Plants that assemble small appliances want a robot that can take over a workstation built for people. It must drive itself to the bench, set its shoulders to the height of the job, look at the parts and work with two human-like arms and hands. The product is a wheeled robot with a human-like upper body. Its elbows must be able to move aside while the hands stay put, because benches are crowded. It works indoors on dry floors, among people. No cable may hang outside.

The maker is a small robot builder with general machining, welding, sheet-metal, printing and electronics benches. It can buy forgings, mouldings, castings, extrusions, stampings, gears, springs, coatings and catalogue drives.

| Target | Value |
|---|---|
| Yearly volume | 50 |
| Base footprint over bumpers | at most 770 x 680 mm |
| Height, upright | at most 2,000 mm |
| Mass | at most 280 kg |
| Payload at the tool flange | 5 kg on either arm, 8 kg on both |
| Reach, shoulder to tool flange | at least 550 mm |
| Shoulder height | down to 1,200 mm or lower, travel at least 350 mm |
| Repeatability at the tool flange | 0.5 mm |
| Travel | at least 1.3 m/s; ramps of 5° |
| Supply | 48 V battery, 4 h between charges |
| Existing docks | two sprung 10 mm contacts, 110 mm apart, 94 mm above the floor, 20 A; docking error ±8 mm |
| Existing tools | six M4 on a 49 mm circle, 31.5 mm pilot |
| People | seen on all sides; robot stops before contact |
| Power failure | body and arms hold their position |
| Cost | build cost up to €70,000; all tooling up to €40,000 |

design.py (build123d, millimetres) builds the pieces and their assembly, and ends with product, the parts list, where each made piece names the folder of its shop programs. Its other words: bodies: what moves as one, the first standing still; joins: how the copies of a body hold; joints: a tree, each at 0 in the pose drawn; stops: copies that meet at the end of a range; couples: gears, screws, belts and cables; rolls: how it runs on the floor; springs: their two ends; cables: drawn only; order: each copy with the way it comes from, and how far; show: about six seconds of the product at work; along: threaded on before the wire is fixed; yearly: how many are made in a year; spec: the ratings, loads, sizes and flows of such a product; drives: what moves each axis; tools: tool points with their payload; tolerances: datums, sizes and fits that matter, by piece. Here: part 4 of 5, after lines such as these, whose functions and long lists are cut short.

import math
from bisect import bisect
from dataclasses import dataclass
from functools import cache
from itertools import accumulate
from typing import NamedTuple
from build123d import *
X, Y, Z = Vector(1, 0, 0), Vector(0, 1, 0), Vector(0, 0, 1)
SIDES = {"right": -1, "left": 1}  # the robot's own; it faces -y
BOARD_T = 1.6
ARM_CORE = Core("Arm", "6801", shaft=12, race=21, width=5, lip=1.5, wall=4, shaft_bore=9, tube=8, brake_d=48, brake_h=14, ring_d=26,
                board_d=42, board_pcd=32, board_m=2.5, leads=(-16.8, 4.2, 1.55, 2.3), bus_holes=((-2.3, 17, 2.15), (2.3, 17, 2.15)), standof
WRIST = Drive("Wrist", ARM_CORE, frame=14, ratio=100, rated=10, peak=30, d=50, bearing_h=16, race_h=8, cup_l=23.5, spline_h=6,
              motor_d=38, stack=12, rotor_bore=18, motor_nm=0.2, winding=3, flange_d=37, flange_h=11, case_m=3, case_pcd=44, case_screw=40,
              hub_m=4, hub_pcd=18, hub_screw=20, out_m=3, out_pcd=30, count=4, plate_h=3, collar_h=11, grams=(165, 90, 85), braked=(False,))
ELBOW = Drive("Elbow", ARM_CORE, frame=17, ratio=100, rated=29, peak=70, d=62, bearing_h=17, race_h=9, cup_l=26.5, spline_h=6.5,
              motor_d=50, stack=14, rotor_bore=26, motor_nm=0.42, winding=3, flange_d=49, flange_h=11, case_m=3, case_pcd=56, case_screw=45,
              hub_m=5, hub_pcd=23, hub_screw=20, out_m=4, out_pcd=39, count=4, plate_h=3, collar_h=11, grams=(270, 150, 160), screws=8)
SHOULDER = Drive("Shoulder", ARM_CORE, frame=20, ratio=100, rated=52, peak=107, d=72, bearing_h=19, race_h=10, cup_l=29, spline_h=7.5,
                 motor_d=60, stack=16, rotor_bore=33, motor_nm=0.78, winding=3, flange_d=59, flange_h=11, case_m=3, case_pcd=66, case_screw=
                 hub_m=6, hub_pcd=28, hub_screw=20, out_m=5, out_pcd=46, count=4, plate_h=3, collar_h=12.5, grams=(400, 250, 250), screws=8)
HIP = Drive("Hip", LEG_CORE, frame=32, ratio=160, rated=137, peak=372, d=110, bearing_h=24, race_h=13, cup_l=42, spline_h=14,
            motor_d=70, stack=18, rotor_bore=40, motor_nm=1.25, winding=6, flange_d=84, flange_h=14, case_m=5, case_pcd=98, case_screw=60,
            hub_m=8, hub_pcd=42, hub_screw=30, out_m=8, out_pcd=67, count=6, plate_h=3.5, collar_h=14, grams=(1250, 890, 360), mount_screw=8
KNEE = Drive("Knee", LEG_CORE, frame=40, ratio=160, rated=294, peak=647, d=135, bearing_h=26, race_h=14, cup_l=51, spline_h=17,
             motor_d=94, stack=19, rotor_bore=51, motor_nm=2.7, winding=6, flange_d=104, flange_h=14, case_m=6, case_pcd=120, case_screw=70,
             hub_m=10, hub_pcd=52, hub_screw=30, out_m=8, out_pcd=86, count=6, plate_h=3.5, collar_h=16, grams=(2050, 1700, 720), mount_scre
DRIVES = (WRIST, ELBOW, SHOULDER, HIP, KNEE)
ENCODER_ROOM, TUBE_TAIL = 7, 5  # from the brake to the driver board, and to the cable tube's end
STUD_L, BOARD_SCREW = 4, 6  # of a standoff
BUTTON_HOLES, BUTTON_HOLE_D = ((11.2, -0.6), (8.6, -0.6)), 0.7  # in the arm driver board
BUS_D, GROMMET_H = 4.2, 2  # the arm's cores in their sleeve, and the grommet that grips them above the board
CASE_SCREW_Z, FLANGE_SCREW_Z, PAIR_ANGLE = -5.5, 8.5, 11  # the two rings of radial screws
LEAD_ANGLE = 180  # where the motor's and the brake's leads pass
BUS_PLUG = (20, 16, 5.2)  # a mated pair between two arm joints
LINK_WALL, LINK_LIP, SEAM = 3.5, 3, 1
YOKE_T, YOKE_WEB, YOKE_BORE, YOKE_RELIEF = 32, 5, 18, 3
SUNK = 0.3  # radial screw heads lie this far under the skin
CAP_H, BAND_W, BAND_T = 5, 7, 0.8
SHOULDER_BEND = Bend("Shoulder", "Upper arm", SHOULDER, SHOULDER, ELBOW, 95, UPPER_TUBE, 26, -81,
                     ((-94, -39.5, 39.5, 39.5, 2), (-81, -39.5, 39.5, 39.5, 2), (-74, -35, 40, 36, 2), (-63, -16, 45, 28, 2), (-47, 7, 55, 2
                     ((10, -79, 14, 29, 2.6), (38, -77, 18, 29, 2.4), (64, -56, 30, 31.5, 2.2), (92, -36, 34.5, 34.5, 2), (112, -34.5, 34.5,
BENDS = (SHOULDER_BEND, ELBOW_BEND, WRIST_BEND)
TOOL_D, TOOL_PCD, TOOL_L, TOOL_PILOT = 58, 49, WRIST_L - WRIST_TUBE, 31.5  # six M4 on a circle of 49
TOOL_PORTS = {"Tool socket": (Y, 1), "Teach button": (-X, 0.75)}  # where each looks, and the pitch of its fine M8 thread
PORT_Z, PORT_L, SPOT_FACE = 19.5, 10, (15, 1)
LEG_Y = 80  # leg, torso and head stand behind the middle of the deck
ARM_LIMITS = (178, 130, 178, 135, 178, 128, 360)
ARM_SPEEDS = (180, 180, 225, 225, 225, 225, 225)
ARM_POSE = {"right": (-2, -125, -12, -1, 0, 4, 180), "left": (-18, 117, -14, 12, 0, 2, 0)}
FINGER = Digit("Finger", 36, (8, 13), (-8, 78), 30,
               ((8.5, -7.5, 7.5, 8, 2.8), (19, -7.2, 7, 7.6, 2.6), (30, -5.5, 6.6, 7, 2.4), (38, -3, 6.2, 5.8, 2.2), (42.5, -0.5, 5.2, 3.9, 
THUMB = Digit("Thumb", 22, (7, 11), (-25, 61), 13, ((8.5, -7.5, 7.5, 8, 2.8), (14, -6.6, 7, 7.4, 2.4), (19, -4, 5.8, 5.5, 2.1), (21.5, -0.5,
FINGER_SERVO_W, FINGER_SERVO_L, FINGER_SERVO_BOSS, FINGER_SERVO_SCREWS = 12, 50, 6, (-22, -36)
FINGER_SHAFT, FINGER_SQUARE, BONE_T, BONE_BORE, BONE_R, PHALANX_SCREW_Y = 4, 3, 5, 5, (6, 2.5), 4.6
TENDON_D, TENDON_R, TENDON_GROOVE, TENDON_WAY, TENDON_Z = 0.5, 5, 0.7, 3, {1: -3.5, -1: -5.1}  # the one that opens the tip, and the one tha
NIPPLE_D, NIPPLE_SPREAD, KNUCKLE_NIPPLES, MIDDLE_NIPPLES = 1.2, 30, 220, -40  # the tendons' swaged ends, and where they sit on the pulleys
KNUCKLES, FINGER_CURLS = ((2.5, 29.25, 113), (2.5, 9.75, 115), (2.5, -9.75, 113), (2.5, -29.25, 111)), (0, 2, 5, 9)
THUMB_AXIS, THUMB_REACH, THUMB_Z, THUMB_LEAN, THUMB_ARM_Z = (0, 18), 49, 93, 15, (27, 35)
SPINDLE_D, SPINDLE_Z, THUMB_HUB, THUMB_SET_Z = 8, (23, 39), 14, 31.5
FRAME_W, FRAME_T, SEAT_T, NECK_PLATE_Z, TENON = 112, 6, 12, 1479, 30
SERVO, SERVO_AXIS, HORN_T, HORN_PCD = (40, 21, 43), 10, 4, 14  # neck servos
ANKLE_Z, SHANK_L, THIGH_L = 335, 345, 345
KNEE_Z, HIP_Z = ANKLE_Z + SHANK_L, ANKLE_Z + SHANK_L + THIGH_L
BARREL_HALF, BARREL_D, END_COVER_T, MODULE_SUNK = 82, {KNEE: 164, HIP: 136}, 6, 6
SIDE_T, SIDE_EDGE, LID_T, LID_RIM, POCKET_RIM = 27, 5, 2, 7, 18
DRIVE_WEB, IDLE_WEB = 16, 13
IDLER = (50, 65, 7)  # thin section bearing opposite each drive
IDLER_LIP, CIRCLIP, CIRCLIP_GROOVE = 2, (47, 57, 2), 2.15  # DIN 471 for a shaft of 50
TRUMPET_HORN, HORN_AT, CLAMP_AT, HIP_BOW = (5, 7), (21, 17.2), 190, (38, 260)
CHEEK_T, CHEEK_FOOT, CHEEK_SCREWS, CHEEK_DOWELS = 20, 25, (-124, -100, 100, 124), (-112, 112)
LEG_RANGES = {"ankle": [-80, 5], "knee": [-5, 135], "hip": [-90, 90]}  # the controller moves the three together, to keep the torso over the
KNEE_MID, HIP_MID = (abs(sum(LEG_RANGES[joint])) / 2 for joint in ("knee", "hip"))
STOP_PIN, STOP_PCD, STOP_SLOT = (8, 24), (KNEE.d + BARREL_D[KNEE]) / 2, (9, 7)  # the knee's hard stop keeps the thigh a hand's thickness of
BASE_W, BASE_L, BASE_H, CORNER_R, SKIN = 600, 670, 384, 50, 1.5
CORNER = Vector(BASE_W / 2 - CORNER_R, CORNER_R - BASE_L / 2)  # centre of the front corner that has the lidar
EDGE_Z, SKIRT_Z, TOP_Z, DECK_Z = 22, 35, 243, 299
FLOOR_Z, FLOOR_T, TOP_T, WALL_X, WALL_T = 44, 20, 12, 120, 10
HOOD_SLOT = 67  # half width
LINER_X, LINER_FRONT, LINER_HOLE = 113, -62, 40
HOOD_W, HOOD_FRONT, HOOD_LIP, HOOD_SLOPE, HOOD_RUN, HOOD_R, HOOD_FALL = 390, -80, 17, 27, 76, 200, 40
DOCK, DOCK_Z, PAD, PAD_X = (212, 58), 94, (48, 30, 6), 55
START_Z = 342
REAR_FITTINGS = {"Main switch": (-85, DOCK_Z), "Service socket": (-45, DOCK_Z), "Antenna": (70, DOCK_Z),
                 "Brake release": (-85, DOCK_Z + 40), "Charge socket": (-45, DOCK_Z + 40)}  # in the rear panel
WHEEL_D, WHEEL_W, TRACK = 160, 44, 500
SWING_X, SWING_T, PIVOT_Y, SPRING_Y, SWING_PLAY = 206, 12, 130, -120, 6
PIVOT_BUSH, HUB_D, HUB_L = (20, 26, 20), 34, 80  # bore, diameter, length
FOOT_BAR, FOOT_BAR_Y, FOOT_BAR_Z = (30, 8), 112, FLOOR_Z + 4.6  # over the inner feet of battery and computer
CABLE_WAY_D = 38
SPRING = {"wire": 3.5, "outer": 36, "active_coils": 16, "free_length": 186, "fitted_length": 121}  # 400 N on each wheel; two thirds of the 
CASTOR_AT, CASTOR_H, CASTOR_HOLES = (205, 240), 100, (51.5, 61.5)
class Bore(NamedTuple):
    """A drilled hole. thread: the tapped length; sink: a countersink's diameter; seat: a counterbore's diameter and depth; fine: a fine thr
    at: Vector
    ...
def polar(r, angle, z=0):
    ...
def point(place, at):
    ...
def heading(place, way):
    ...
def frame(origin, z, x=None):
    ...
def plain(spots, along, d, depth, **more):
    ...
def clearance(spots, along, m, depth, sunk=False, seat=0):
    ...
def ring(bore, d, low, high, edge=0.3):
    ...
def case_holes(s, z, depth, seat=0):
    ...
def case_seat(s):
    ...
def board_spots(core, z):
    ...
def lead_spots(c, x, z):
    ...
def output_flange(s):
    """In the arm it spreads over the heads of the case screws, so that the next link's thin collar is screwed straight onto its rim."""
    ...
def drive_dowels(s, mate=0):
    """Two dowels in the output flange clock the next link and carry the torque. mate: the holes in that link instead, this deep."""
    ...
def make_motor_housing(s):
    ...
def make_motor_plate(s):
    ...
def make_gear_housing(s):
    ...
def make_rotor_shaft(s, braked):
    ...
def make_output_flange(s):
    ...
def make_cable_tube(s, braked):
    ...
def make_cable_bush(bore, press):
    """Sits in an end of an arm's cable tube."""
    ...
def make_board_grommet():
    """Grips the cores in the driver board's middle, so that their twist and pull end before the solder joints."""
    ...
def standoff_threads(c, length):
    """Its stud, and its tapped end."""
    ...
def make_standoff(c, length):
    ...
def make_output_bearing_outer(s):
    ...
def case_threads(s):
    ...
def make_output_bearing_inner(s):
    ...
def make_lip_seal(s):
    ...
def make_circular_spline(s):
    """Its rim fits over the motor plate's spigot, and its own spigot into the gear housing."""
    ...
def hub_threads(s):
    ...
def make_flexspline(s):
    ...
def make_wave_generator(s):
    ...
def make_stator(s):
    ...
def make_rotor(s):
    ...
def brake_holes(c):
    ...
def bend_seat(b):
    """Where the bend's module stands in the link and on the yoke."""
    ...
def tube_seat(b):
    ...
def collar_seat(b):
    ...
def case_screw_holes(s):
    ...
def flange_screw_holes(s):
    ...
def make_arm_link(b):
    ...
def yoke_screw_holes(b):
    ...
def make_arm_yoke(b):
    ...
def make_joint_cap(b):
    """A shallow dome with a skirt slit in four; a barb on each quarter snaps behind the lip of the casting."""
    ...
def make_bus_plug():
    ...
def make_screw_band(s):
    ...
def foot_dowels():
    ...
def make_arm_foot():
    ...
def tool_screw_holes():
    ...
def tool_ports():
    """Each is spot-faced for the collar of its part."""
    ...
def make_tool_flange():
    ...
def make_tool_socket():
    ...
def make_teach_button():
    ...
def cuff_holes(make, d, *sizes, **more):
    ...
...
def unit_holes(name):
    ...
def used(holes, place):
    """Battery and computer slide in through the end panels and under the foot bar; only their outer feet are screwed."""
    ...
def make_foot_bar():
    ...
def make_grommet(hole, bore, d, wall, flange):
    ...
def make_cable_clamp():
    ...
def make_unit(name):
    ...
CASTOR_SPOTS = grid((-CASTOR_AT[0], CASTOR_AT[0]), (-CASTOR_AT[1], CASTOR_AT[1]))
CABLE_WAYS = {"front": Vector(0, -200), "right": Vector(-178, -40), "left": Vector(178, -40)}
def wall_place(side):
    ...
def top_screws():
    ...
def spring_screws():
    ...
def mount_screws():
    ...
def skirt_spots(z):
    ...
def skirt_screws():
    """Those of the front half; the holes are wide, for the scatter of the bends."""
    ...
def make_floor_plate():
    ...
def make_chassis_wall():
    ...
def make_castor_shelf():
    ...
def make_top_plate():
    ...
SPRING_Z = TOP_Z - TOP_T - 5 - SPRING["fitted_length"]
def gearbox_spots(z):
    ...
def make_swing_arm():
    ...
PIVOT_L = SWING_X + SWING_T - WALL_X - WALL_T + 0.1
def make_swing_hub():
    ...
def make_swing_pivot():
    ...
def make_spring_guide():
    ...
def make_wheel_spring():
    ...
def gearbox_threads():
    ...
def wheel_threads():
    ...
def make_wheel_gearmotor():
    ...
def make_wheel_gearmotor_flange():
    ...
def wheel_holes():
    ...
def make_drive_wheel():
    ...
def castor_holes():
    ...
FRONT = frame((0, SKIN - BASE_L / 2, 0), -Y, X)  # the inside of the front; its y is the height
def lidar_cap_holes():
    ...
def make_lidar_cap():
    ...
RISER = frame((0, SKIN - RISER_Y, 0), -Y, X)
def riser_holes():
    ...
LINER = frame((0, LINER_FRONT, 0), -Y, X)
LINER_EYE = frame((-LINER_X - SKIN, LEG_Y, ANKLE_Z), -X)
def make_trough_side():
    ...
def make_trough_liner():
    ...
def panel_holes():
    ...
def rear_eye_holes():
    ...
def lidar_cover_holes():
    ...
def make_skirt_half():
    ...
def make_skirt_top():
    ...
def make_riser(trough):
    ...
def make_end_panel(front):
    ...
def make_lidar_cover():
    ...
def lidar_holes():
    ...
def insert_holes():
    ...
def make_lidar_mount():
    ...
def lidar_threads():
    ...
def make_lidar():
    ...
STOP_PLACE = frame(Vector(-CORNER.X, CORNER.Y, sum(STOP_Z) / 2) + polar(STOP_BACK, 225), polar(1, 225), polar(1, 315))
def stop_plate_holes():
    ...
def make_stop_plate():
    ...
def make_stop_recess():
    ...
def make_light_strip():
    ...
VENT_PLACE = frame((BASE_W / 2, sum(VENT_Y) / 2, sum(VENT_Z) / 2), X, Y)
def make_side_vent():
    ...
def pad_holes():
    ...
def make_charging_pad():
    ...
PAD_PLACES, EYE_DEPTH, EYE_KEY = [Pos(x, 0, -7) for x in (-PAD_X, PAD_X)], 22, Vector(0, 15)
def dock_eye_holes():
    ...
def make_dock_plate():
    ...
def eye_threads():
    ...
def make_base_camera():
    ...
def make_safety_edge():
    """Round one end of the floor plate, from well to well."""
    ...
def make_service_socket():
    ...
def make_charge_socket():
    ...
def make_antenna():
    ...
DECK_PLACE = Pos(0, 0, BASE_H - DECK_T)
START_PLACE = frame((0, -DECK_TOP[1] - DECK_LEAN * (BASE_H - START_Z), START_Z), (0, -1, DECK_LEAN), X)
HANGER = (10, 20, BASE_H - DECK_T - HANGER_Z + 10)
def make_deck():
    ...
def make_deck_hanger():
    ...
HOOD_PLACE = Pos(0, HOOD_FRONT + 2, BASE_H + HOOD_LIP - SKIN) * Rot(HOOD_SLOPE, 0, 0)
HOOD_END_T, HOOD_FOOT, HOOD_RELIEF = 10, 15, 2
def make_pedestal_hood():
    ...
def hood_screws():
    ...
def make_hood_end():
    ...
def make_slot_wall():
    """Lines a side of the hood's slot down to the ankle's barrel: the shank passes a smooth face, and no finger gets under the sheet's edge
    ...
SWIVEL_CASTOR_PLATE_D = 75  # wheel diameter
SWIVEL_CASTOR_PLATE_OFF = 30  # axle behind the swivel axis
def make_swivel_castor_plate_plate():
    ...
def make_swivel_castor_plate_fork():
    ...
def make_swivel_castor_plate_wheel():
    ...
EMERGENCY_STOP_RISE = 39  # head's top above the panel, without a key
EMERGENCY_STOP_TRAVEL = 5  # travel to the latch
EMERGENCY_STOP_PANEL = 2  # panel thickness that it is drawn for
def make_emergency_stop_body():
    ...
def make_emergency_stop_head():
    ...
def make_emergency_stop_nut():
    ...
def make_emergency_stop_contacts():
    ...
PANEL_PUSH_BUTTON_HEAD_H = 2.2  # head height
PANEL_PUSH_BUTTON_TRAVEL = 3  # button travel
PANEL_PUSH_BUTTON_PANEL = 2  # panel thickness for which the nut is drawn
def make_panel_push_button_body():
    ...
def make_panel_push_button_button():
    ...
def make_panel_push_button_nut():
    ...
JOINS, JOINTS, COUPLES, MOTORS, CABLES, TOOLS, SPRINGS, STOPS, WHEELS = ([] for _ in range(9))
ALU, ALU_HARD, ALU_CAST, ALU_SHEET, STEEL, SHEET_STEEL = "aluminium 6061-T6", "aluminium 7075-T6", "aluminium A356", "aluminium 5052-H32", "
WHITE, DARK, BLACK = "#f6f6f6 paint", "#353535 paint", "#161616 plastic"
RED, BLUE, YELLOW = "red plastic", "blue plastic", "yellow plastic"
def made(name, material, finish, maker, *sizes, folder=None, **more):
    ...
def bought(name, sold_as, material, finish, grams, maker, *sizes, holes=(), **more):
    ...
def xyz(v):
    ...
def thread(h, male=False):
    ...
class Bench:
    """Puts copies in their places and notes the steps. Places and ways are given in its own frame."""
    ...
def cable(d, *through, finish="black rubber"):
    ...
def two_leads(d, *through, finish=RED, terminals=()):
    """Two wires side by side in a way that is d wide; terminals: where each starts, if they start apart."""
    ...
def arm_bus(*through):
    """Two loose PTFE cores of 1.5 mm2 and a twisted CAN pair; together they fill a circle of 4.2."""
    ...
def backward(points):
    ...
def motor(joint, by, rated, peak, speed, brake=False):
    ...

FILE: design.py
bought("Cable grip", f"silicone strain relief bush 6 x 5, with collar, grips {BUS_D}", "silicone", "black rubber", 0.1, make_cable_bush, BUS_D, 0.2)
bought("Cable bush", "PTFE cable bush 6 x 5 x 5, with collar", "PTFE", "white plastic", 0.1, make_cable_bush, 5, 0.04)
bought("Board grommet", f"silicone strain relief grommet for a {ARM_CORE.tube} mm hole, {BOARD_T} mm panel, grips {BUS_D}", "silicone", "black rubber", 0.2, make_board_grommet, flexible=True)
for s in DRIVES:
    bearing = f"bolted crossed roller bearing {s.core.tube + 4} x {s.d} x {s.bearing_h + 1}"
    reducer = f"strain wave reducer, long cup component set {s.frame} with hollow cam, {s.ratio} to 1, {s.rated} N m"
    torque_motor = f"frameless torque motor {s.motor_d} x {s.stack}, bore {s.rotor_bore}, {s.motor_nm} N m, {24 if s.core is ARM_CORE else 48} V"
    made(f"{s.name} motor housing", ALU, "aluminium", make_motor_housing, s)
    made(f"{s.name} motor plate", ALU, "aluminium", make_motor_plate, s)
    made(f"{s.name} gear housing", ALU, "aluminium", make_gear_housing, s)
    made(f"{s.name} output flange", ALU_HARD, "aluminium", make_output_flange, s)
    for braked in s.braked:
        made(f"{s.name} rotor shaft", ALU_HARD, "aluminium", make_rotor_shaft, s, braked)
        made(f"{s.name} cable tube", ALU, "aluminium", make_cable_tube, s, braked)
    bought(f"{s.name} output bearing outer ring", bearing, "bearing steel", "bright steel", 0.58 * s.grams[0], make_output_bearing_outer, s, holes=case_threads(s))
    bought(f"{s.name} output bearing inner ring", bearing, "bearing steel", "bright steel", 0.42 * s.grams[0], make_output_bearing_inner, s)
    bought(f"{s.name} lip seal", f"rotary lip seal {s.flange_d - 3} x {s.flange_d + 1} x 2.5", "rubber NBR", "black rubber", s.d / 50, make_lip_seal, s)
    bought(f"{s.name} circular spline", reducer, "cast iron", "grey steel", 0.5 * s.grams[1], make_circular_spline, s)
    bought(f"{s.name} flexspline", reducer, "alloy steel", "bright steel", 0.2 * s.grams[1], make_flexspline, s, holes=hub_threads(s))
    bought(f"{s.name} wave generator", reducer, "bearing steel", "bright steel", 0.3 * s.grams[1], make_wave_generator, s)
    bought(f"{s.name} stator", torque_motor, "laminated silicon steel and copper", "copper", s.grams[2] - s.rotor_grams, make_stator, s)
    bought(f"{s.name} rotor", torque_motor, "steel ring with neodymium magnets", "nickel", s.rotor_grams, make_rotor, s)

def fit_standoffs(bench, c, length):
    name, (stud, hole) = f"Standoff M{c.board_m}x{length:g}", standoff_threads(c, length)
    bought(name, f"hexagon standoff M{c.board_m} x {length:g}, male and female, steel", STEEL, "zinc steel", c.standoff_af ** 2 * length / 160, make_standoff, c, length,
           threads=[thread(stud, male=True), thread(hole)])
    bench.step([bench.copy(name, Pos(at)) for at in board_spots(c, 0)], -Z, 20)


def build_module(bench, seat, s, name, moves, limits, speed, braked, angle=0, rides=False):
    """Builds a joint module aside and slides it into its seat. Gives a bench in the module's frame.
    moves: the body on its output, turned by angle; rides: the case is the part that moves."""
    c, spins = s.core, name + " rotor"
    m, far = bench.aside(seat), 20 - s.board_z(braked) + s.out_z
    rings = [(f"Bearing {c.bearing} outer ring", None), (f"Bearing {c.bearing} inner ring", spins)]
    housing = m.put(f"{s.name} motor housing")
    rear = m.unit(rings, Pos(0, 0, s.wall_z - c.width), travel=far)
    stator = m.put(f"{s.name} stator", travel=far, glue=housing)
    r = m.aside(on=spins)
    shaft = r.put(f"{s.name} rotor shaft", press=rear[1])
    rotor = r.put(f"{s.name} rotor", way=-Z, travel=far, glue=shaft)
    r.put(f"{c.name} tube bush", Pos(0, 0, s.tail_z(braked) - 2.5), -Z, 20, press=shaft)
    m.fit(r, spins, travel=far)
    front = m.unit(rings, Pos(0, 0, s.room_z))
    m.put(f"{s.name} motor plate", glue=front[0])
    o = m.at(Rot(0, 0, angle), moves)
    _, flexspline, wave = m.step([m.copy(f"{s.name} circular spline"), o.copy(f"{s.name} flexspline"), r.copy(f"{s.name} wave generator")])
    m.put(f"{s.name} gear housing")
    outer, _ = m.step([m.copy(f"{s.name} output bearing outer ring"), o.copy(f"{s.name} output bearing inner ring")])
    m.put(f"{s.name} lip seal", press=outer)
    m.screws("ISO4762", s.case_m, s.case_screw, case_holes(s, 0, 0, case_seat(s))[:s.screws])
    flange = o.put(f"{s.name} output flange")
    o.screws("ISO4762", s.hub_m, s.hub_screw, output_flange(s)[1][:s.count])
    o.dowels(12 if c is ARM_CORE else 20, drive_dowels(s), YOKE_WEB if c is ARM_CORE else DRIVE_WEB - PILOT_DEPTH, flange)
    tube = o.put(f"{s.name} cable tube", travel=far, glue=flange)
    JOINS.extend([[rear[0], housing, "press"], [front[1], shaft, "press"], [wave, shaft, "glue"]])  # retaining compound; the flat carries the torque
    tail, board = s.tail_z(braked), s.board_z(braked)
    if braked:
        brake = m.at(Pos(0, 0, s.face_z))
        _, disc = brake.unit([(f"{c.name} brake body", None), (f"{c.name} brake disc", spins)], way=-Z)
        brake.screws("ISO4762", c.board_m, c.brake_h + c.wall, brake_holes(c))
        JOINS.append([disc, shaft, "glue"])
    m.put(f"{c.name} rotor encoder ring", Pos(0, 0, tail), -Z, 20, spins, glue=shaft)
    o.put(f"{c.name} output encoder ring", Pos(0, 0, tail), -Z, 20, glue=tube)
    if c is ARM_CORE:
        o.put("Cable grip", Pos(0, 0, s.out_z - 1), travel=20, press=tube)
        o.put("Cable bush", frame(Z * (tail - TUBE_TAIL), -Z), -Z, 20, press=tube)
    foot = tail if braked else s.face_z
    fit_standoffs(m.at(Pos(0, 0, foot)), c, foot - board)
    top = m.at(frame(Z * board, -Z, X))
    top.put(f"{c.name} driver board", travel=20)
    top.screws("ISO4762", c.board_m, BOARD_SCREW, plain(board_spots(c, BOARD_T), -Z, 0, 0))
    if c is ARM_CORE:
        top.put("Board grommet", travel=20)
    bench.fit(m, name + " module", heading(seat, Z), far)
    (o if rides else m).joint(name, m.on if rides else moves, range=limits)
    m.joint(spins, spins, Z * s.stack_z)
    COUPLES.append({"follows": spins, "drive": name, "ratio": s.ratio if rides else -s.ratio, "between": [wave, flexspline], "unit": True})
    motor(name, (stator, rotor), s.rated, s.peak, speed, braked)
    for lead in zip(lead_spots(c, -s.lead_r, s.wall_z + 1), lead_spots(c, -s.lead_r, s.rear_z), lead_spots(c, c.leads[0], board)):
        cable(c.leads[3], *(m.via(at, -Z) for at in lead), finish="red plastic")
    for aside in (27, 38) * braked:
        cable(1, *(m.via(polar(c.board_pcd / 2 + 1.5, LEAD_ANGLE + aside, z), -Z) for z in (tail, board)), finish="blue plastic")
    return bench.at(seat)


def pads(m, s, braked, side):
    """Where a pigtail is soldered into an arm's driver board: side 1 comes in, side -1 goes on to the next joint."""
    return m.via((0, side * s.core.bus_holes[0][1], s.board_z(braked) - BOARD_T), Z * side)


def leg_plug(m, s, side):
    """A lead's turn over a leg's driver board into the plug of its lying socket; side -1 runs the other way."""
    y, z = sum(hole[1] for hole in s.core.bus_holes) / 2, s.board_z(True) - BOARD_T - 4.5
    points = [m.via((20, side * 3, z - 6), X), m.via((46, side * 15, z + 2), Y * side), m.via((24, side * y, z), -X)]
    return points if side > 0 else backward(points)


def loop(m, s, braked, side):
    """A pigtail's turn from the board's grommet to its pads; side -1 runs the other way."""
    r, z = s.core.bus_holes[0][1] / 2, s.board_z(braked) - BOARD_T
    return [m.via((0, 0, z - GROMMET_H), -Z * side), m.via((0, side * r, z - r - 1), Y), pads(m, s, braked, side)][::side]


# ---------------------------------------------------------------- hands

made("Wrist adapter", ALU, WHITE, make_wrist_adapter)
made("Right palm", "PA12", WHITE, make_right_palm)
made("Left palm", "PA12", WHITE, make_left_palm)
made("Hand back", "PA12", WHITE, make_hand_back)
made("Hand board", "FR4", "green plastic", make_hand_board)
made("Thumb ball", "PA12", WHITE, make_thumb_ball)
made("Thumb spindle", "stainless steel 303", "stainless steel", make_thumb_spindle)
made("Thumb sleeve", "PA12", BLACK, make_thumb_sleeve)
made("Knuckle pulley", "stainless steel 303", "stainless steel", make_pulley, *knuckle_pulley(), FINGER_SERVO_BOSS)
made("Middle axle", "stainless steel 303", "stainless steel", make_pulley, *middle_axle())
for digit in (FINGER, THUMB):
    made(f"{digit.name} phalanx", ALU_HARD, "#161616 anodised aluminium", make_phalanx, digit, -1)
    made(f"{digit.name} phalanx cover", ALU_HARD, "#161616 anodised aluminium", make_phalanx, digit, 1)
    made(f"{digit.name} bone", ALU, "aluminium", make_tip_bone, digit)
    made(f"{digit.name} tip", "rubber NBR", "black rubber", make_fingertip, digit)
FINGER_SERVO = "micro servo gear motor 12 x 12 with bevel head and through shaft, 12 V 0.3 A, 0.8 N m, CAN"
THUMB_MOTOR = "micro servo gear motor 12 x 10, 12 V 0.3 A, 0.5 N m, CAN"
bought("Finger servo", FINGER_SERVO, "steel", "blackened steel", 29, make_finger_servo, holes=finger_servo_threads())
bought("Finger servo shaft", FINGER_SERVO, "steel", "bright steel", 1.5, make_finger_servo_shaft)
bought("Thumb motor", THUMB_MOTOR, "steel", "grey steel", 14, make_thumb_motor)
bought("Thumb motor shaft", THUMB_MOTOR, "steel", "bright steel", 0.5, make_thumb_motor_shaft)


def build_finger(bench, place, digit, name, curl=0):
    """The servo turns the phalanx; two crossed tendons between equal pulleys turn the tip as far again. Gives the end of the servo's lead."""
    f, phalanx, tip = bench.aside(place), f"{name} phalanx", f"{name} tip"
    first, second = (Rot(0, 0, angle + curl) for angle in digit.bent)
    p, limits = f.at(first, phalanx), [angle - curl for angle in digit.limits]
    t = p.aside(Pos(digit.length, 0) * second, tip)
    axle = t.put("Middle axle")
    t.put(f"{digit.name} tip", way=X, travel=40, glue=t.put(f"{digit.name} bone", Pos(0, 0, -BONE_T / 2), travel=20, press=axle))
    servo = f.step([f.copy("Finger servo"), p.copy("Finger servo shaft")])
    f.put("Knuckle pulley", way=-Z, travel=20, glue=servo[0])
    p.put(f"{digit.name} phalanx", way=-Z, travel=20, glue=servo[1])  # retaining compound takes up the play; the squares carry the torque
    p.fit(t, tip, travel=30)
    p.put(f"{digit.name} phalanx cover", travel=20)
    p.screws("ISO4762", 2, 8, phalanx_screws(digit, 1))
    bench.fit(f, name, heading(place, X), 70)
    bench.at(place).screws("ISO4762", 2, 5, finger_servo_holes())
    f.joint(name, phalanx, range=limits)
    p.joint(tip, tip, X * digit.length, range=limits)
    COUPLES.append({"follows": tip, "drive": name, "ratio": 1, "cable": True})
    motor(name, servo, 0.8, 1.2, 90)
    for side, z in TENDON_Z.items():  # 7 x 7 stainless rope that breaks at 200 N, swaged to length
        leaves, aside = side * (90 - tendon_slope(digit)), side * NIPPLE_SPREAD
        wraps = ((f, KNUCKLE_NIPPLES - aside, -side), (p, leaves, -side), (p.at(Pos(digit.length, 0)), leaves + 180, side), (t, MIDDLE_NIPPLES - aside, side))
        cable(TENDON_D, *(on.via(polar(TENDON_R, angle, z), polar(1, angle + 90 * way)) for on, angle, way in wraps), finish="stainless steel")
    return f.via(X * -FINGER_SERVO_L, X)


def build_hand(tool, side):
    """Builds a hand on the tool flange. Gives the last points of its lead."""
    sign = SIDES[side]
    tool.dowels(16, index_hole(), 9, tool.put("Wrist adapter"))
    tool.screws("ISO10642", 4, 12, adapter_holes())
    h, board = tool.aside(Rot(0, 0, -90)), hand_board_place(sign)
    palm = h.put(f"{side.title()} palm")
    axis, swing = Pos(THUMB_AXIS[0], -sign * THUMB_AXIS[1]), f"{side} thumb swing"
    t = h.aside(axis, f"{side} thumb base")
    t.put("Thumb sleeve")
    thumb_lead = build_finger(t, THUMB_PLACE, THUMB, f"{side} thumb")
    arm = t.put("Thumb ball", way=heading(THUMB_SEAM_PLACE, -Z), travel=20)
    t.screws("TAPPING", 2.2, 6.5, thumb_screws())
    h.fit(t, t.on, X, 50)
    hub, top = h.at(axis * Rot(0, 0, -90 * sign), t.on), Pos(0, 0, SPINDLE_Z[1])
    spindle, drive = hub.copy("Thumb spindle"), [h.copy("Thumb motor", axis * top), hub.copy("Thumb motor shaft", top)]
    for names, lift in (([spindle], 18), (drive, 11)):
        h.step(names, path=[xyz(heading(h.place, move)) for move in (Z * lift, X * -40)])
    hub.screws("ISO4026", 3, 6, plain([Vector(THUMB_HUB / 2, 0, THUMB_SET_Z)], -X, 0, 0))
    JOINS.extend([[drive[0], palm, "glue"], [spindle, arm, "press"]])
    h.joint(swing, t.on, axis.position + Z * THUMB_ARM_Z[1], Z * -sign, range=[0, 90])
    motor(swing, drive, 0.5, 0.8, 90)
    h.put("Hand board", board, -X, 30)
    h.at(board).screws("TAPPING", 2.2, 6.5, plain(hand_board_spots(BOARD_T), -Z, 0, 0))
    socket = h.at(board * Pos(0, 0, BOARD_T))
    for name, (x, y, z), curl in zip(("index", "middle", "ring", "little"), KNUCKLES, FINGER_CURLS):
        behind_motor = [h.via((-7.5, -sign * at, 56), Y * -sign) for at in (11, 25)] * (name == "index")
        cable(1, socket.via((-sign * y * 0.41, -6, 0), Z), *behind_motor, build_finger(h, knuckle_place((x, -sign * y, z)), FINGER, f"{side} {name}", curl))
    for aside, finish in ((1, RED), (-1, BLUE)):  # the thumb motor's supply pair and its CAN pair
        two_leads(1.2, socket.via((-sign * (10 + aside), 6, 0), Z), h.via((-9, -sign * 9, 55 + aside), Y * -sign), h.at(axis).via((-5, 0, 52 + aside), X), finish=finish)
    way = thumb_lead_way()
    cable(1, socket.via((sign * 10, 6, 0), Z), h.via((-3, 0, 33), -Z), h.via((4, -sign * 2, 31), X), t.via((11, sign * 7, way.at.Z), Y * -sign),
          t.via((14, 0, way.at.Z), X), *(t.via(way.at + way.along * run, way.along) for run in (2, way.depth - 3)), thumb_lead)
    h.put("Hand back", way=-X, travel=20)
    h.screws("TAPPING", 2.2, 6.5, palm_lid_holes())
    tool.fit(h, tool.on, travel=30)
    tool.screws("ISO10642", 3, 10, cuff_holes(clearance, 44 - 2 * SUNK - 0.2, 6))
    return [h.via((-3, 0, 26), Z), socket.via((0, 6, 2), -Y)]


# ---------------------------------------------------------------- arms

TOOL_LEAD = 2.4  # four loose cores of 0.22 mm2
# Each module's two pigtails are threaded and soldered on the bench, and end in keyed plugs that meet under the caps
bought("Bus plug", "keyed in-line plug and socket XT30 (2+2), 20 A, mated", "pa6", "yellow plastic", 4, make_bus_plug)
for b in BENDS:
    made(f"{b.name} yoke", ALU_CAST, WHITE, make_arm_yoke, b)
    made(b.link, ALU_CAST, WHITE, make_arm_link, b)
    made(f"{b.name} cap", "PA12", BLACK, make_joint_cap, b)
    made(f"{b.name} yoke cap", "PA12", "#f6f6f6 plastic", make_joint_cap, b, folder=f"{b.name.lower()}_cap")
for s, colour in ((SHOULDER, "#f6f6f6"), (ELBOW, "black"), (WRIST, "black")):
    bought(f"{s.name} screw band", f"flat silicone band {s.d + 5} x {BAND_W} x {BAND_T}", "silicone", f"{colour} rubber", 1.5, make_screw_band, s)
made("Arm foot", ALU, WHITE, make_arm_foot)
made("Tool flange", ALU, "#262626 anodised aluminium", make_tool_flange)
for (name, (_, pitch)), sold_as, finish, maker in zip(TOOL_PORTS.items(), ("panel socket, 6 pins, 24 V 2 A", "panel push button, momentary, 24 V"), (BLACK, "#555555 plastic"),
                                                      (make_tool_socket, make_teach_button)):
    bought(name, f"M8 x {pitch} {sold_as}", "brass", finish, 6, maker, threads=[thread(Bore(Vector(), -Z, 8, PORT_L, PORT_L, fine=pitch), male=True)])


def build_arm(side):
    """Builds an arm aside, from its foot to its hand. Gives the bench in the foot's frame."""
    pose = ARM_POSE[side]
    links = [f"{side} {n}" for n in ("shoulder yoke", "upper arm", "elbow yoke", "forearm", "wrist yoke", "wrist link", "hand")]

    def module(bench, seat, s, k):
        m = build_module(bench, seat, s, f"{side} arm {k + 1}", links[k], [-ARM_LIMITS[k] - pose[k], ARM_LIMITS[k] - pose[k]], ARM_SPEEDS[k], k < 3, pose[k])
        m.screws("ISO10642", 3, 8, case_screw_holes(s))
        return m

    def band(bench, s, z, over):
        JOINS.append([bench.step([bench.copy(f"{s.name} screw band", Pos(0, 0, z))], in_place="opened")[0], over, "press"])

    def plug(bench, place, way):
        """Gives its two ends, both heading along -x."""
        bench.put("Bus plug", place, way, 30)
        return [bench.at(place).via(X * (end * BUS_PLUG[0] / 2), -X) for end in (1, -1)]

    foot = Bench(shoulder_frame(SIDES[side]) * collar_seat(SHOULDER_BEND), "torso")
    foot.dowels(20, foot_dowels(), 10, foot.put("Arm foot"))
    roll = module(foot, Location(), SHOULDER, 0)
    for k, b in zip((0, 2, 4), BENDS):
        y = roll.at(Rot(0, 0, pose[k]) * collar_seat(b).inverse(), links[k])
        yoke = y.put(f"{b.name} yoke", way=X)
        y.at(collar_seat(b)).screws("ISO10642", 3, 8, flange_screw_holes(b.before))
        band(y.at(collar_seat(b)), b.before, FLANGE_SCREW_Z, yoke)
        t = y.aside(Rot(0, pose[k + 1], 0), links[k + 1])
        link = t.put(b.link)
        after = module(t, tube_seat(b), b.after, k + 2)  # first, so that its plug is led out through the empty barrel
        band(after, b.after, CASE_SCREW_Z, link)
        # The bend's case rides in the link, so its output, the yoke, is what it turns against.
        name, limit = f"{side} arm {k + 2}", ARM_LIMITS[k + 1]
        bend = build_module(t, bend_seat(b), b.drive, name, links[k], [-limit - pose[k + 1], limit - pose[k + 1]], ARM_SPEEDS[k + 1], k < 3, -pose[k + 1], True)
        bend.screws("ISO10642", 3, 8, case_screw_holes(b.drive))
        over = bend.at(Pos(0, 0, b.drive.board_z(k < 3) - BOARD_T))
        out, on = plug(over, Pos(-2, -6, -9), -Z)
        t.put(f"{b.name} cap", frame((0, b.front, 0), -Y, X), -Y, 20, snap=link)
        y.fit(t, links[k + 1], -Y, 60)
        y.screws("ISO4762", b.drive.out_m, 12, yoke_screw_holes(b))
        lane = b.yoke_back - 10.5
        inner, outer = plug(y, frame((0, b.yoke_back - 6.5, 9), Z, X), Y)
        y.put(f"{b.name} yoke cap", frame((0, b.yoke_back, 0), Y, X), Y, 20, snap=yoke)
        arm_bus(*loop(roll, b.before, k < 3, -1), y.via((b.before.out_z + 3 - b.yoke_l, 0, 0), X), y.via((-b.barrel_d / 2 - 12, lane - 9, 0), (1, 1, 0)),
                y.via((-b.barrel_d / 2 + 4, lane + 1.5, 2), X), *backward([outer]))
        arm_bus(*backward([inner]), y.via((16, lane + 5, 2), -Z), y.via((8, lane + 5, -3), -X), y.via((0, lane - 6, 0), -Y), *loop(bend, b.drive, k < 3, 1))
        arm_bus(pads(bend, b.drive, k < 3, -1), over.via((7, -16, -7), X), over.via((13, -11, -8), Y), out)
        arm_bus(on, t.via((b.barrel_d / 2 - 3, b.front + 11, -6), (1, 0.4, 0.2)), pads(after, b.after, k == 0, 1))
        roll = Bench(after.place, after.on, foot.steps)
    tool = roll.at(Rot(0, 0, pose[6]), links[6])
    flange = tool.put("Tool flange")
    tool.screws("ISO10642", 3, 8, tool_screw_holes())
    socket, button = ports = [tool.at(frame(h.at + h.along * h.seat[1], -h.along, Z)) for h in tool_ports()]
    for name, port in zip(TOOL_PORTS, ports):
        port.put(name, travel=20)
    cable(TOOL_LEAD, tool.via(Z * WRIST.out_z, Z), socket.via(Z * -PORT_L, Z))  # a crimped branch of the hand's lead, behind the same fuse
    for (x, y), lane in zip(BUTTON_HOLES, (-0.35, 0.35)):
        z = WRIST.board_z(False) - BOARD_T
        cable(0.6, button.via((0, lane, -PORT_L), -Z), roll.via((1.5, lane, WRIST.out_z + 1), -Z, tool.on), roll.via((1.5, lane, z - GROMMET_H), -Z),
              roll.via((x / 2 + 0.75, lane, z - 6), X), roll.via((x, -y, z), Z), finish="yellow plastic")
    TOOLS.append({"on": flange, "at": xyz(point(tool.place, Z * TOOL_L)), "payload_kg": 5})
    cable(TOOL_LEAD, *loop(roll, WRIST, False, -1), tool.via(Z * WRIST.out_z, Z), *build_hand(tool.at(Pos(0, 0, TOOL_L)), side))
    return foot


# ---------------------------------------------------------------- base

def barrel_thread(male, pitch, start, end):
    return [{"male": male, "d": 22, "pitch": pitch, "from": [0, 0, start], "to": [0, 0, end]}]


GREY = "#50545a paint"
for name, unit in UNITS.items():
    bought(name, unit.sold_as, "cased unit", unit.finish, unit.grams, make_unit, name)
made("Floor plate", STEEL, GREY, make_floor_plate)
made("Chassis wall", STEEL, GREY, make_chassis_wall)
made("Castor shelf", STEEL, GREY, make_castor_shelf)
made("Top plate", STEEL, GREY, make_top_plate)
made("Swing arm", STEEL, "zinc steel", make_swing_arm)
made("Swing hub", STEEL, "zinc steel", make_swing_hub)
made("Foot bar", STEEL, GREY, make_foot_bar)
made("Swing pivot", "steel C45", "zinc steel", make_swing_pivot)
made("Spring guide", ALU, "aluminium", make_spring_guide)
made("Wheel spring", "spring steel", "blackened steel", make_wheel_spring)
made("Skirt half", SHEET_STEEL, WHITE, make_skirt_half)
made("Skirt top", SHEET_STEEL, WHITE, make_skirt_top)
made("Front riser", SHEET_STEEL, WHITE, make_riser, False)
made("Rear riser", SHEET_STEEL, WHITE, make_riser, True)
made("Trough liner", SHEET_STEEL, WHITE, make_trough_liner)
made("Trough side", SHEET_STEEL, WHITE, make_trough_side)
made("Front panel", ALU_SHEET, WHITE, make_end_panel, True)
made("Rear panel", ALU_SHEET, WHITE, make_end_panel, False)
made("Lidar cover", SHEET_STEEL, WHITE, make_lidar_cover)
made("Lidar cap", SHEET_STEEL, WHITE, make_lidar_cap)
made("Lidar mount", "PA12", "grey plastic", make_lidar_mount)
made("Stop recess", "PA12", "#b4b4b4 paint", make_stop_recess)
made("Stop plate", SHEET_STEEL, "#b4b4b4 paint", make_stop_plate)
made("Side vent", "PA12", "#303030 plastic", make_side_vent)
made("Dock plate", "PA12", WHITE, make_dock_plate)
made("Charging pad", "brass C260", "nickel", make_charging_pad)
made("Deck", SHEET_STEEL, DARK, make_deck)
made("Deck hanger", STEEL, DARK, make_deck_hanger)
made("Pedestal hood", ALU_SHEET, WHITE, make_pedestal_hood)
made("Hood end", "PA12", WHITE, make_hood_end)
made("Slot wall", "PA12", WHITE, make_slot_wall)
GEARMOTOR = "right-angle planetary servo gearmotor 48 V 400 W, 16 to 1, with 0.9 N m brake and safe encoder"
CASTOR = "swivel castor, top plate 77 x 67, 75 x 25 polyurethane, 75 kg"
STOP, START = "emergency stop button 22 mm, 40 mm head, twist release, 2 NC", "panel push button 22 mm, momentary, flush, 5 A, lit 24 V"
bought("Wheel gearmotor", GEARMOTOR, "steel and aluminium", "black paint", 3900, make_wheel_gearmotor, holes=gearbox_threads())
bought("Wheel gearmotor flange", GEARMOTOR, "alloy steel", "bright steel", 650, make_wheel_gearmotor_flange, holes=wheel_threads())
bought("Drive wheel", f"drive wheel {WHEEL_D} x {WHEEL_W}, polyurethane on aluminium, 250 kg", "aluminium and polyurethane", "#303030 plastic", 1150, make_drive_wheel)
bought("Pivot bush", "sintered bronze bush {} x {} x {}".format(*PIVOT_BUSH), "sintered bronze", "bronze", 28.6, ring, PIVOT_BUSH[0], PIVOT_BUSH[1] + 0.06, 0, PIVOT_BUSH[2], 0.6)
bought("Pivot washer", "large washer ISO 7093 M8", STEEL, "zinc steel", 6, ring, 8.4, 24, 0, 2)
bought("Castor plate", CASTOR, "zinc steel", "zinc steel", 153, make_swivel_castor_plate_plate)
bought("Castor fork", CASTOR, "zinc steel", "zinc steel", 194, make_swivel_castor_plate_fork)
bought("Castor wheel", CASTOR, "polyurethane on nylon", "#303030 plastic", 87, make_swivel_castor_plate_wheel)
bought("Lidar", "2D lidar 270 degrees, 24 V 3 W, Ethernet, with safety outputs and switched protective fields to 3 m", "cased unit", BLACK, 190, make_lidar, holes=lidar_threads())
bought("Base camera", "time-of-flight depth camera 34 x 34, USB, 5 V 2 W", "cased unit", "#707070 plastic", 45, make_base_camera, holes=eye_threads())
bought("Stop button body", STOP, "pa6", BLACK, 14, make_emergency_stop_body, threads=barrel_thread(True, 1.5, -13, -0.5))
bought("Stop button head", STOP, "pa6", "#e01818 plastic", 14, make_emergency_stop_head)
bought("Stop button nut", STOP, "pa6", "grey plastic", 4, make_emergency_stop_nut, threads=barrel_thread(False, 1.5, -8.122, -2.024))
bought("Stop button contacts", STOP, "pa6", "grey plastic", 28, make_emergency_stop_contacts)
bought("Start button body", START, "stainless steel 304", "#28e61e plastic", 28.8, make_panel_push_button_body, threads=barrel_thread(True, 1, 0, -16))
bought("Start button", START, "stainless steel 304", "#28e61e plastic", 4.8, make_panel_push_button_button)
bought("Start button nut", START, "nickel brass", "nickel", 5, make_panel_push_button_nut, threads=barrel_thread(False, 1, -2, -5))
bought("Light strip", "flexible LED light strip, T section 9 x 3, yellow, 24 V 1 W", "silicone", "#f8f000 plastic", 4, make_light_strip)
bought("Safety edge", "safety contact edge 13 x 14, formed to a U with slim legs, switches after 2 mm, two channels", "rubber EPDM", "black rubber", 130, make_safety_edge)
REAR_SWITCHES, LATCHING = ("Main switch", "Brake release"), "panel push button 22 mm, latching, flush, two poles, 48 V 5 A"
for name in REAR_SWITCHES:
    bought(f"{name} body", LATCHING, "stainless steel 304", "stainless steel", 28.8, make_panel_push_button_body, threads=barrel_thread(True, 1, 0, -16))
    bought(name, LATCHING, "stainless steel 304", "stainless steel", 4.8, make_panel_push_button_button)
bought("Charge socket", "keyed, touch-proof panel socket 22 mm, two poles and pilot, 60 V 25 A", "pa6", BLACK, 25, make_charge_socket, threads=barrel_thread(True, 1, 0, -27))
bought("Service socket", "RJ45 Ethernet panel socket 22 mm", "pa6", BLACK, 18, make_service_socket, threads=barrel_thread(True, 1, 0, -27))
bought("Antenna", "flat WLAN panel antenna 48 mm, M22 stud, with coaxial lead", "ABS", BLACK, 20, make_antenna, threads=barrel_thread(True, 1, 0, -14))
bought("Panel nut", "panel nut M22 x 1", "nickel brass", "nickel", 5, make_panel_push_button_nut, threads=barrel_thread(False, 1, -2, -5))
bought("Liner grommet", f"rubber grommet for a {LINER_HOLE} mm hole, 1.5 mm panel", "rubber", "black rubber", 4, make_grommet, LINER_HOLE, LINER_HOLE - 4, LINER_HOLE + 5, SKIN, 2, flexible=True)
bought("Insert M4", "INSERT M4x8", None, None, None, ring, 4, 5, -8, 0, 0)
bought("Plate grommet", f"rubber grommet for a {CABLE_WAY_D} mm hole, {TOP_T} mm plate", "rubber", "black rubber", 4, make_grommet, CABLE_WAY_D, CABLE_WAY_D - 3, CABLE_WAY_D + 4, TOP_T, 1.5, flexible=True)
bought("Riser grommet", "rubber grommet for a 16 mm hole, 16 x 12, 1.5 mm panel", "rubber", "black rubber", 1.4, make_grommet, 16, 12, 21, SKIN, 2, flexible=True)
bought("Cable clamp", "self-adhesive flat cable clamp 30 x 6", "pa6", "grey plastic", 1.5, make_cable_clamp)


def fit_unit(bench, name, place, way=None, travel=100):
    bench.put(name, place, heading(place, Z) if way is None else way, travel)
    bench.at(place).screws("ISO4762", UNITS[name].m, 2 * UNITS[name].m, used(unit_holes(name), place))


def build_wheel_drive(base, side):
    """A gearmotor and its wheel on a sprung arm. Gives the arm."""
    sign, arm, wheel = SIDES[side], f"{side} swing arm", f"{side} wheel"
    out, axle = X * sign, Z * (WHEEL_D / 2)
    a, flat = base.aside(on=arm), frame(axle + out * (SWING_X + SWING_T / 2) - X * (SWING_T / 2), X, Y)
    plate = a.put("Swing arm", flat)
    h = a.at(frame(axle + Y * PIVOT_Y + out * (SWING_X + SWING_T), -out, Y))
    hub = h.put("Swing hub", travel=30, weld=plate)  # MAG; its bore is honed to size afterwards
    for z, way in ((0, -Z), (HUB_L - PIVOT_BUSH[2], Z)):
        h.put("Pivot bush", Pos(0, 0, z), way, 30, press=hub)
    g = a.at(frame(axle + out * SWING_X, out, Y if sign > 0 else Z))
    drive = g.unit([("Wheel gearmotor", None), ("Wheel gearmotor flange", wheel)], way=-Z)
    g.screws("ISO4762", 6, 20, plain(gearbox_spots(SWING_T), -Z, 0, 0))
    w = g.at(Pos(0, 0, TRACK / 2 - SWING_X), wheel)
    tyre = w.put("Drive wheel")
    w.screws("ISO4762", 6, 20, wheel_holes())
    pivot = base.at(frame(axle + Y * PIVOT_Y + out * (WALL_X + WALL_T), out, Y))
    pivot.put("Swing pivot")
    pivot.screws("ISO4762", 12, 30, plain([Z * -WALL_T], Z, 0, 0))
    base.fit(a, arm, out, 200)
    pivot.put("Pivot washer", Pos(0, 0, PIVOT_L), travel=20)
    pivot.screws("ISO4762", 8, 16, plain([Z * (PIVOT_L + 2)], -Z, 0, 0))
    base.joint(arm, arm, point(flat, (PIVOT_Y, 0, SWING_T / 2)), X, range=[-SWING_PLAY, SWING_PLAY])  # 13.6 each way at the wheel; the foot of a 5 degree ramp takes 10.5
    a.joint(wheel, wheel, axle + out * (TRACK / 2), X)
    motor(wheel, drive, 18, 55, 1075, True)
    WHEELS.append([wheel, tyre])
    return plate


def build_chassis(base):
    floor = base.put("Floor plate", Pos(0, 0, FLOOR_Z - FLOOR_T))
    walls = {side: base.put("Chassis wall", wall_place(side), weld=floor) for side in (-1, 1)}  # MAG fillet welds, with a spare top plate screwed on as the jig
    bar = base.put("Foot bar", frame((0, FOOT_BAR_Y, FOOT_BAR_Z + FOOT_BAR[1] / 2), X, Y), X, 440)
    JOINS.extend([bar, wall, "weld"] for wall in walls.values())
    for at in CASTOR_SPOTS:
        base.put("Castor shelf", Pos(at + Z * CASTOR_H) * HALVES[at.X < 0], X * math.copysign(1, at.X), weld=walls[math.copysign(1, at.X)])
    for at, name in zip(CASTOR_SPOTS, ("front right", "rear right", "front left", "rear left")):
        c, fork, wheel = base.at(Pos(at + Z * CASTOR_H)), f"{name} castor", f"{name} castor wheel"
        WHEELS.append([wheel, c.unit([("Castor plate", None), ("Castor fork", fork), ("Castor wheel", wheel)], Rot(0, 0, -90), -Z, 110)[2]])
        c.screws("ISO4762", 8, 12, castor_holes())
        c.joint(fork, fork)
        c.at(on=fork).joint(wheel, wheel, (0, SWIVEL_CASTOR_PLATE_OFF, SWIVEL_CASTOR_PLATE_D / 2 - CASTOR_H), X)
    top = base.aside()
    top.put("Top plate", Pos(0, 0, TOP_Z - TOP_T))
    for side, sign in SIDES.items():
        arm, seat = build_wheel_drive(base, side), Vector(sign * (SWING_X + SWING_T / 2), SPRING_Y, SPRING_Z)
        spring = base.put("Wheel spring", Pos(seat))
        guide = top.put("Spring guide", frame((seat.X, seat.Y, TOP_Z - TOP_T), -Z), -Z)
        SPRINGS.append({"copy": spring, "from": ["base", xyz(seat + Z * SPRING["fitted_length"])], "to": [f"{side} swing arm", xyz(seat)]})
        STOPS.extend({"joint": f"{side} swing arm", "at": at, "between": [arm, other]} for at, other in ((SWING_PLAY, floor), (-SWING_PLAY, guide)))
    top.screws("ISO10642", 6, 25, spring_screws())
    for at in CABLE_WAYS.values():
        top.put("Plate grommet", Pos(at + Z * TOP_Z), travel=20)
    for name, place in ON_FLOOR:
        fit_unit(base, name, place, Y * math.copysign(1, place.position.Y), 460)
    for half, name in zip(HALVES, ("front lidar", "rear lidar")):
        corner = top.aside(half)
        mount = corner.put("Lidar mount")
        for h in insert_holes():
            corner.put("Insert M4", Pos(h.at), travel=20, press=mount)
        corner.put("Lidar")
        corner.screws("ISO7380", 3, 8, lidar_holes())
        top.fit(corner, name, -Z, 110)
        top.at(half).screws("ISO10642", 4, 20, mount_screws())
    base.fit(top, "chassis top", travel=150)
    base.screws("ISO10642", 6, 25, top_screws())
    for half in HALVES:
        base.at(half).put("Safety edge", way=-Y, travel=280, glue=floor)

def build_skirt(base):
    skirt = base.aside()
    lid = skirt.put("Skirt top", Pos(0, 0, TOP_Z))
    _, riser_wall = (skirt.at(half).put(name, RISER, weld=lid) for half, name in zip(HALVES, ("Front riser", "Rear riser")))  # TIG
    liner = skirt.put("Trough liner", LINER, travel=150, weld=riser_wall)  # its foot is bedded in sealant
    JOINS.append([skirt.put("Trough side", frame((LINER_X + SKIN, LINER_FRONT, TOP_Z), -X, Z), travel=150, weld=riser_wall), liner, "weld"])
    skirt.at(RISER).put("Riser grommet", Pos(0, START_Z - 6, SKIN), travel=20)
    skirt.at(LINER_EYE).put("Liner grommet", travel=20)
    sides = []
    for half, end in zip(HALVES, ("front", "rear")):
        s, name = base.aside(half), f"{end} stop"
        stop = s.at(STOP_PLACE)
        sides.append(s.put("Skirt half", FRONT))
        s.put("Stop recess", way=polar(1, 45), travel=70, glue=sides[-1])
        stop.put("Stop plate", Pos(0, 0, -SKIN))
        stop.at(Pos(0, 0, -SKIN)).screws("TAPPING", 2.2, 6.5, stop_plate_holes())
        stop.unit([("Stop button body", None), ("Stop button head", name)])
        stop.put("Stop button nut", Pos(0, 0, EMERGENCY_STOP_PANEL - SKIN), -Z, 30)
        stop.put("Stop button contacts", Rot(0, 0, 90), -Z, 30)
        stop.joint(name, name, Z * EMERGENCY_STOP_RISE, -Z, "slide", range=[0, EMERGENCY_STOP_TRAVEL])
        base.at(half).fit(s, f"{end} skirt", -Y, 350)
        base.at(half).screws("ISO7380", 4, 10, skirt_screws())
    base.fit(skirt, "skirt top", travel=760)
    base.screws("ISO4762", 4, 8, plain(skirt_spots(TOP_Z + SKIN), -Z, 0, 0))
    for half, wall, other in zip(HALVES, sides, sides[::-1]):
        s = base.at(half)
        s.put("Lidar cover", FRONT, polar(1, -45))
        s.screws("TAPPING", 2.9, 9.5, lidar_cover_holes())
        s.put("Lidar cap", Pos(0, 0, TOP_Z), polar(1, -45), 80)
        s.at(Pos(0, 0, TOP_Z)).screws("TAPPING", 2.9, 9.5, lidar_cap_holes())
        s.put("Light strip", way=polar(1, -45), travel=20, glue=wall)
        s.put("Light strip", Pos(-CORNER.X, CORNER.Y) * Rot(0, 0, -90) * Pos(-CORNER), polar(1, 225), 20, glue=wall)
        s.put("Side vent", VENT_PLACE, X, 20, glue=other)
    front, rear = (base.aside(half * Pos(0, 0.2) * FRONT) for half in HALVES)
    panel, dock = front.put("Front panel"), front.at(Pos(0, DOCK_Z, SKIN))
    dock.put("Dock plate", glue=panel)
    for place in PAD_PLACES:
        dock.put("Charging pad", place, travel=20)
        dock.at(place).screws("TAPPING", 2.9, 13, pad_holes())
    dock.put("Base camera")
    dock.screws("ISO7380", 3, 8, dock_eye_holes())
    rear.put("Rear panel")
    rear.put("Base camera", Pos(0, DOCK_Z), -Z)
    rear.screws("ISO7380", 3, 8, rear_eye_holes())
    for name, at in REAR_FITTINGS.items():
        fitting = rear.at(Pos(*at, SKIN))
        if name in REAR_SWITCHES:
            fitting.unit([(f"{name} body", None), (name, name.lower())])
            fitting.joint(name.lower(), name.lower(), Z * PANEL_PUSH_BUTTON_HEAD_H, -Z, "slide", range=[0, PANEL_PUSH_BUTTON_TRAVEL])
        else:
            fitting.put(name)
        fitting.put("Panel nut", Pos(0, 0, PANEL_PUSH_BUTTON_PANEL - SKIN), -Z, 50)
    for group, name in ((front, "front panel"), (rear, "rear panel")):
        base.at(group.place).fit(group, name, travel=60)
        base.at(group.place).screws("ISO7380", 3, 8, panel_holes())


def build_deck(base):
    d = base.aside()
    top = d.put("Deck", DECK_PLACE)
    for half in HALVES:
        for h in riser_holes():
            d.at(half).put("Deck hanger", Pos(h.at + Vector(SKIN + HANGER[0] / 2, 0, -10)), -Z, weld=top)
    start = d.at(START_PLACE)
    start.unit([("Start button body", None), ("Start button", "start")])
    start.put("Start button nut", way=-Z, travel=40)
    start.joint("start", "start", Z * PANEL_PUSH_BUTTON_HEAD_H, -Z, "slide", range=[0, PANEL_PUSH_BUTTON_TRAVEL])
    hood = d.aside()
    arch = hood.put("Pedestal hood", HOOD_PLACE)
    for side in (-1, 1):
        hood.put("Slot wall", Pos(side * (HOOD_SLOT + HOOD_END_T / 2), 0), -Z, 80, glue=arch)
        hood.put("Hood end", Pos(side * (HOOD_W - HOOD_END_T) / 2, 0), X * side, 20, glue=arch)
    d.fit(hood, "pedestal hood")
    d.screws("TAPPING", 4.2, 16, hood_screws())
    base.steps += [{"group": "deck", "steps": d.steps}, {"put": ["@deck"], "path": [[0, 0, 125], [0, -420, 0]]}]
    for half in HALVES:
        base.at(half).screws("ISO7380", 5, 10, riser_holes())


# ---------------------------------------------------------------- leg

made("Shank", ALU_CAST, DARK, make_shank)
made("Hip housing", ALU_CAST, DARK, make_hip_housing)
made("Cable guide", "PA12", "grey plastic", make_cable_guide)
made("Thigh lid", ALU_SHEET, WHITE, make_thigh_lid)
for driven, name in ((True, "Drive"), (False, "Bearing")):
    made(f"{name} thigh plate", ALU, WHITE, make_thigh_plate, driven)
    made(f"{name} cheek", ALU, "black anodised aluminium", make_pedestal_cheek, driven)
for s in (KNEE, HIP):
    made(f"{s.name} end cover", ALU, DARK, make_end_cover, s)
for name, grams in (("inner", 28), ("outer", 24)):
    bought(f"Support bearing {name} ring", "thin section bearing 50 x 65 x 7, radial, 6.1 kN", "bearing steel", "bright steel", grams, make_support_ring, name == "outer")
bought("Circlip 50", "circlip DIN 471 50 x 2", "spring steel", "blackened steel", 10, make_circlip, flexible=True)


def build_barrel(link, s, x, name, other, speed, rides):
    """The drive and the end cover of one barrel. Gives the drive's bench."""
    m = build_module(link, barrel_seat(x), s, name, other, LEG_RANGES[name], speed, True, rides=rides)
    m.screws("ISO4762", s.case_m, s.mount_screw, case_holes(s, 0, 0, case_seat(s))[4:])
    mouth = link.at(barrel_mouth(x, -1))
    mouth.put(f"{s.name} end cover", travel=20)
    mouth.screws("ISO10642", 5, 16, end_cover(s)[1])
    return m


def fit_support_bearing(bench, x, on, cover):
    """Gives its outer ring. on: the body of the end cover that it sits on."""
    outer, inner = bench.unit([("Support bearing outer ring", None), ("Support bearing inner ring", on)], Pos(x, 0, IDLER_LIP), Z, 30)
    JOINS.append([inner, cover, "glue"])  # medium retaining compound against creep
    return outer


def close_end_cover(bench, x, on, cover, angle):
    """Circlip and cable guide; angle: where the cables leave."""
    bench.put("Circlip 50", Pos(x, 0, IDLER_LIP + IDLER[2]), travel=20, on=on, snap=cover)
    bench.put("Cable guide", Pos(x, 0, -SEAM - END_COVER_T) * Rot(0, 0, angle), travel=40, on=on, glue=cover)


def build_leg(base):
    """Gives the benches of the three drives."""
    shank, hip = base.aside(frame((0, LEG_Y, ANKLE_Z), Y, Z), "shank"), base.aside(frame((0, LEG_Y, HIP_Z), Y, Z), "torso")
    shank.dowels(STOP_PIN[1], stop_pin_holes(), SEAM + STOP_SLOT[1] - 0.5, shank.put("Shank"))
    hip.at(WAIST_MOUTH).dowels(20, waist_dowels(), 8, hip.put("Hip housing"))
    drives = [build_barrel(shank, KNEE, 0, "ankle", "base", 30, True), build_barrel(shank, KNEE, SHANK_L, "knee", "thigh", 60, False), build_barrel(hip, HIP, 0, "hip", "thigh", 30, True)]
    driven, idle = (base.at(side_place(ANKLE_Z, side)) for side in (1, -1))
    driven.put("Drive cheek", way=X)
    base.dowels(35, pedestal_dowels(1), CHEEK_FOOT, "Top plate-1")
    driven.screws("ISO4762", 10, 35, cheek_holes())
    base.fit(shank, "shank", -X, 20)
    driven.screws("ISO4762", 8, 25, eye_holes(KNEE, 0, CHEEK_T))
    idle.put("Bearing cheek", travel=30)
    base.dowels(35, pedestal_dowels(-1), CHEEK_FOOT, "Top plate-1")
    idle.screws("ISO4762", 10, 35, cheek_holes())
    fit_support_bearing(idle, 0, "shank", "Knee end cover-1")
    close_end_cover(idle, 0, "shank", "Knee end cover-1", 0)
    return drives, hip


def build_thigh(base, hip):
    driven, idle = (base.at(side_place(KNEE_Z, side), "thigh") for side in (1, -1))
    plate = driven.put("Drive thigh plate")
    STOPS.extend({"joint": "knee", "at": at, "between": ["Dowel {}x{}-1".format(*STOP_PIN), plate]} for at in LEG_RANGES["knee"])
    driven.screws("ISO4762", 8, 20, eye_holes(*THIGH_EYES[0], DRIVE_WEB))
    base.fit(hip, "hip", -X, 40)
    driven.screws("ISO4762", 8, 20, eye_holes(*THIGH_EYES[1], DRIVE_WEB))
    eyes, group = [(0, "shank", "Knee end cover-2"), (THIGH_L, "torso", "Hip end cover-1")], idle.aside()
    plate = group.put("Bearing thigh plate")
    JOINS.extend([[fit_support_bearing(group, *eye), plate, "press"] for eye in eyes])
    idle.fit(group, "bearing thigh plate", travel=20)
    for eye, angle in zip(eyes, (-KNEE_MID, 180 - HIP_MID)):  # at the middle of each range the cables leave along the thigh
        close_end_cover(idle, *eye, angle)
    idle.put("Cable clamp", Pos(CLAMP_AT, 0, IDLE_WEB), travel=20, glue=plate)
    for side in (driven, idle):
        lid = side.at(Pos(0, 0, SIDE_T - LID_T))
        lid.put("Thigh lid", travel=20)
        lid.screws("ISO10642", 3, 8, thigh_lid().holes)


# ---------------------------------------------------------------- torso and head

made("Frame plate", ALU, "aluminium", make_frame_plate)
made("Waist plate", ALU, "aluminium", make_waist_plate)
made("Shoulder seat", ALU, "aluminium", make_shoulder_seat)
made("Neck plate", ALU, "aluminium", make_neck_plate)
made("Chest plate", "PA12", "#181818 paint", make_chest_plate)
made("Neck", "PA12", "#c4c4c4 paint", make_neck)
made("Neck sleeve", "PA12", "grey plastic", make_neck_sleeve)
made("Head frame", "PA12", "grey plastic", make_head_frame)
made("Visor", "PC", "#141414 plastic", make_visor)  # smoked optical sheet; the camera sees through it
for side, name in ((1, "Front"), (-1, "Back")):
    made(f"{name} torso shell", "ABS", WHITE, make_torso_shell, side)
    made(f"{name} shell bridge", "PA12", "grey plastic", make_shell_bridge, side)
    made(f"{name} head shell", "PA12", WHITE, make_head_shell, side)
NECK_SERVO = "serial bus servo 40 x 21 x 47, 12 V 1 A, 2 N m"
bought("Neck servo", NECK_SERVO, "aluminium", BLACK, 62, make_neck_servo, holes=servo_threads())
bought("Neck servo horn", NECK_SERVO, "aluminium", "aluminium", 5, make_neck_servo_horn, holes=horn_threads())
bought("Depth camera", "colour and depth camera 90 x 25 x 25, USB, 5 V 3 W", "cased unit", BLACK, 72, make_depth_camera, holes=camera_threads())


def build_shoulder(torso, side):
    """An arm, screwed to its seat. Gives the bench of its foot."""
    foot, seat = build_arm(side), torso.aside(seat_place(SIDES[side]))
    seat.put("Shoulder seat")
    seat.fit(foot, f"{side} arm", travel=30)
    seat.screws("ISO4762", 6, 20, seat_holes())
    torso.fit(seat, f"{side} shoulder", -Y, 250)
    return foot


def build_neck_plate(torso):
    neck = torso.aside()
    neck.put("Neck plate", NECK_PLACE)
    pan = neck.at(STANDING * PAN_PLACE)
    motor("head pan", pan.unit([("Neck servo", None), ("Neck servo horn", "neck")]), 2, 3, 18)
    pan.joint("head pan", "neck", Z * SERVO[2], range=[-80, 80])
    neck.at(NECK_PLACE).screws("ISO4762", 3, 16, plain(servo_spots(0), Z, 0, 0))
    neck.put("Neck sleeve", NECK_PLACE * Pos(0, 0, SEAT_T))
    neck.at(NECK_PLACE).screws("TAPPING", 2.9, 19, sleeve_holes())
    torso.fit(neck, "neck plate")


def build_torso_frame(torso):
    """Gives the benches of the arms' feet."""
    torso.put("Waist plate", WAIST_PLACE)
    torso.at(WAIST_PLACE).screws("ISO4762", 8, 25, waist_holes())
    for side, name in ((-1, "back frame"), (1, "front frame")):
        plate = torso.aside(frame_place(side))
        plate.put("Frame plate")
        fit_unit(plate, "Arm controller", CONTROLLER_PLACE)
        torso.fit(plate, name, Y * -side)
        if side < 0:
            feet = {arm: build_shoulder(torso, arm) for arm in SIDES}
            build_neck_plate(torso)
        torso.at(frame_place(side)).screws("ISO10642", 5, 16, frame_holes())
    return feet


def build_head(torso):
    t = torso.at(STANDING)
    neck, head = t.at(on="neck"), t.at(on="head")
    neck.put("Neck", way=X)
    neck.screws("ISO7380", 3, 8, horn_holes(PAN_PLACE))
    tilt = neck.at(TILT_PLACE).unit([("Neck servo", None), ("Neck servo horn", "head")])
    neck.screws("ISO7380", 3, 8, tilt_holes())
    head.put("Head frame", way=X, travel=50)
    head.screws("ISO7380", 3, 8, horn_holes(TILT_PLACE))
    head.put("Depth camera", HEAD_CAMERA)
    head.screws("ISO7380", 3, 8, camera_holes(HEAD_CAMERA))
    head.put("Back head shell", way=-Z, travel=150)
    head.put("Visor", glue=head.put("Front head shell", travel=150))
    head.screws("TAPPING", 2.9, 16, head_screws())
    neck.at(TILT_PLACE).joint("head tilt", "head", Z * SERVO[2], range=[-45, 45])
    motor("head tilt", tilt, 2, 3, 18)
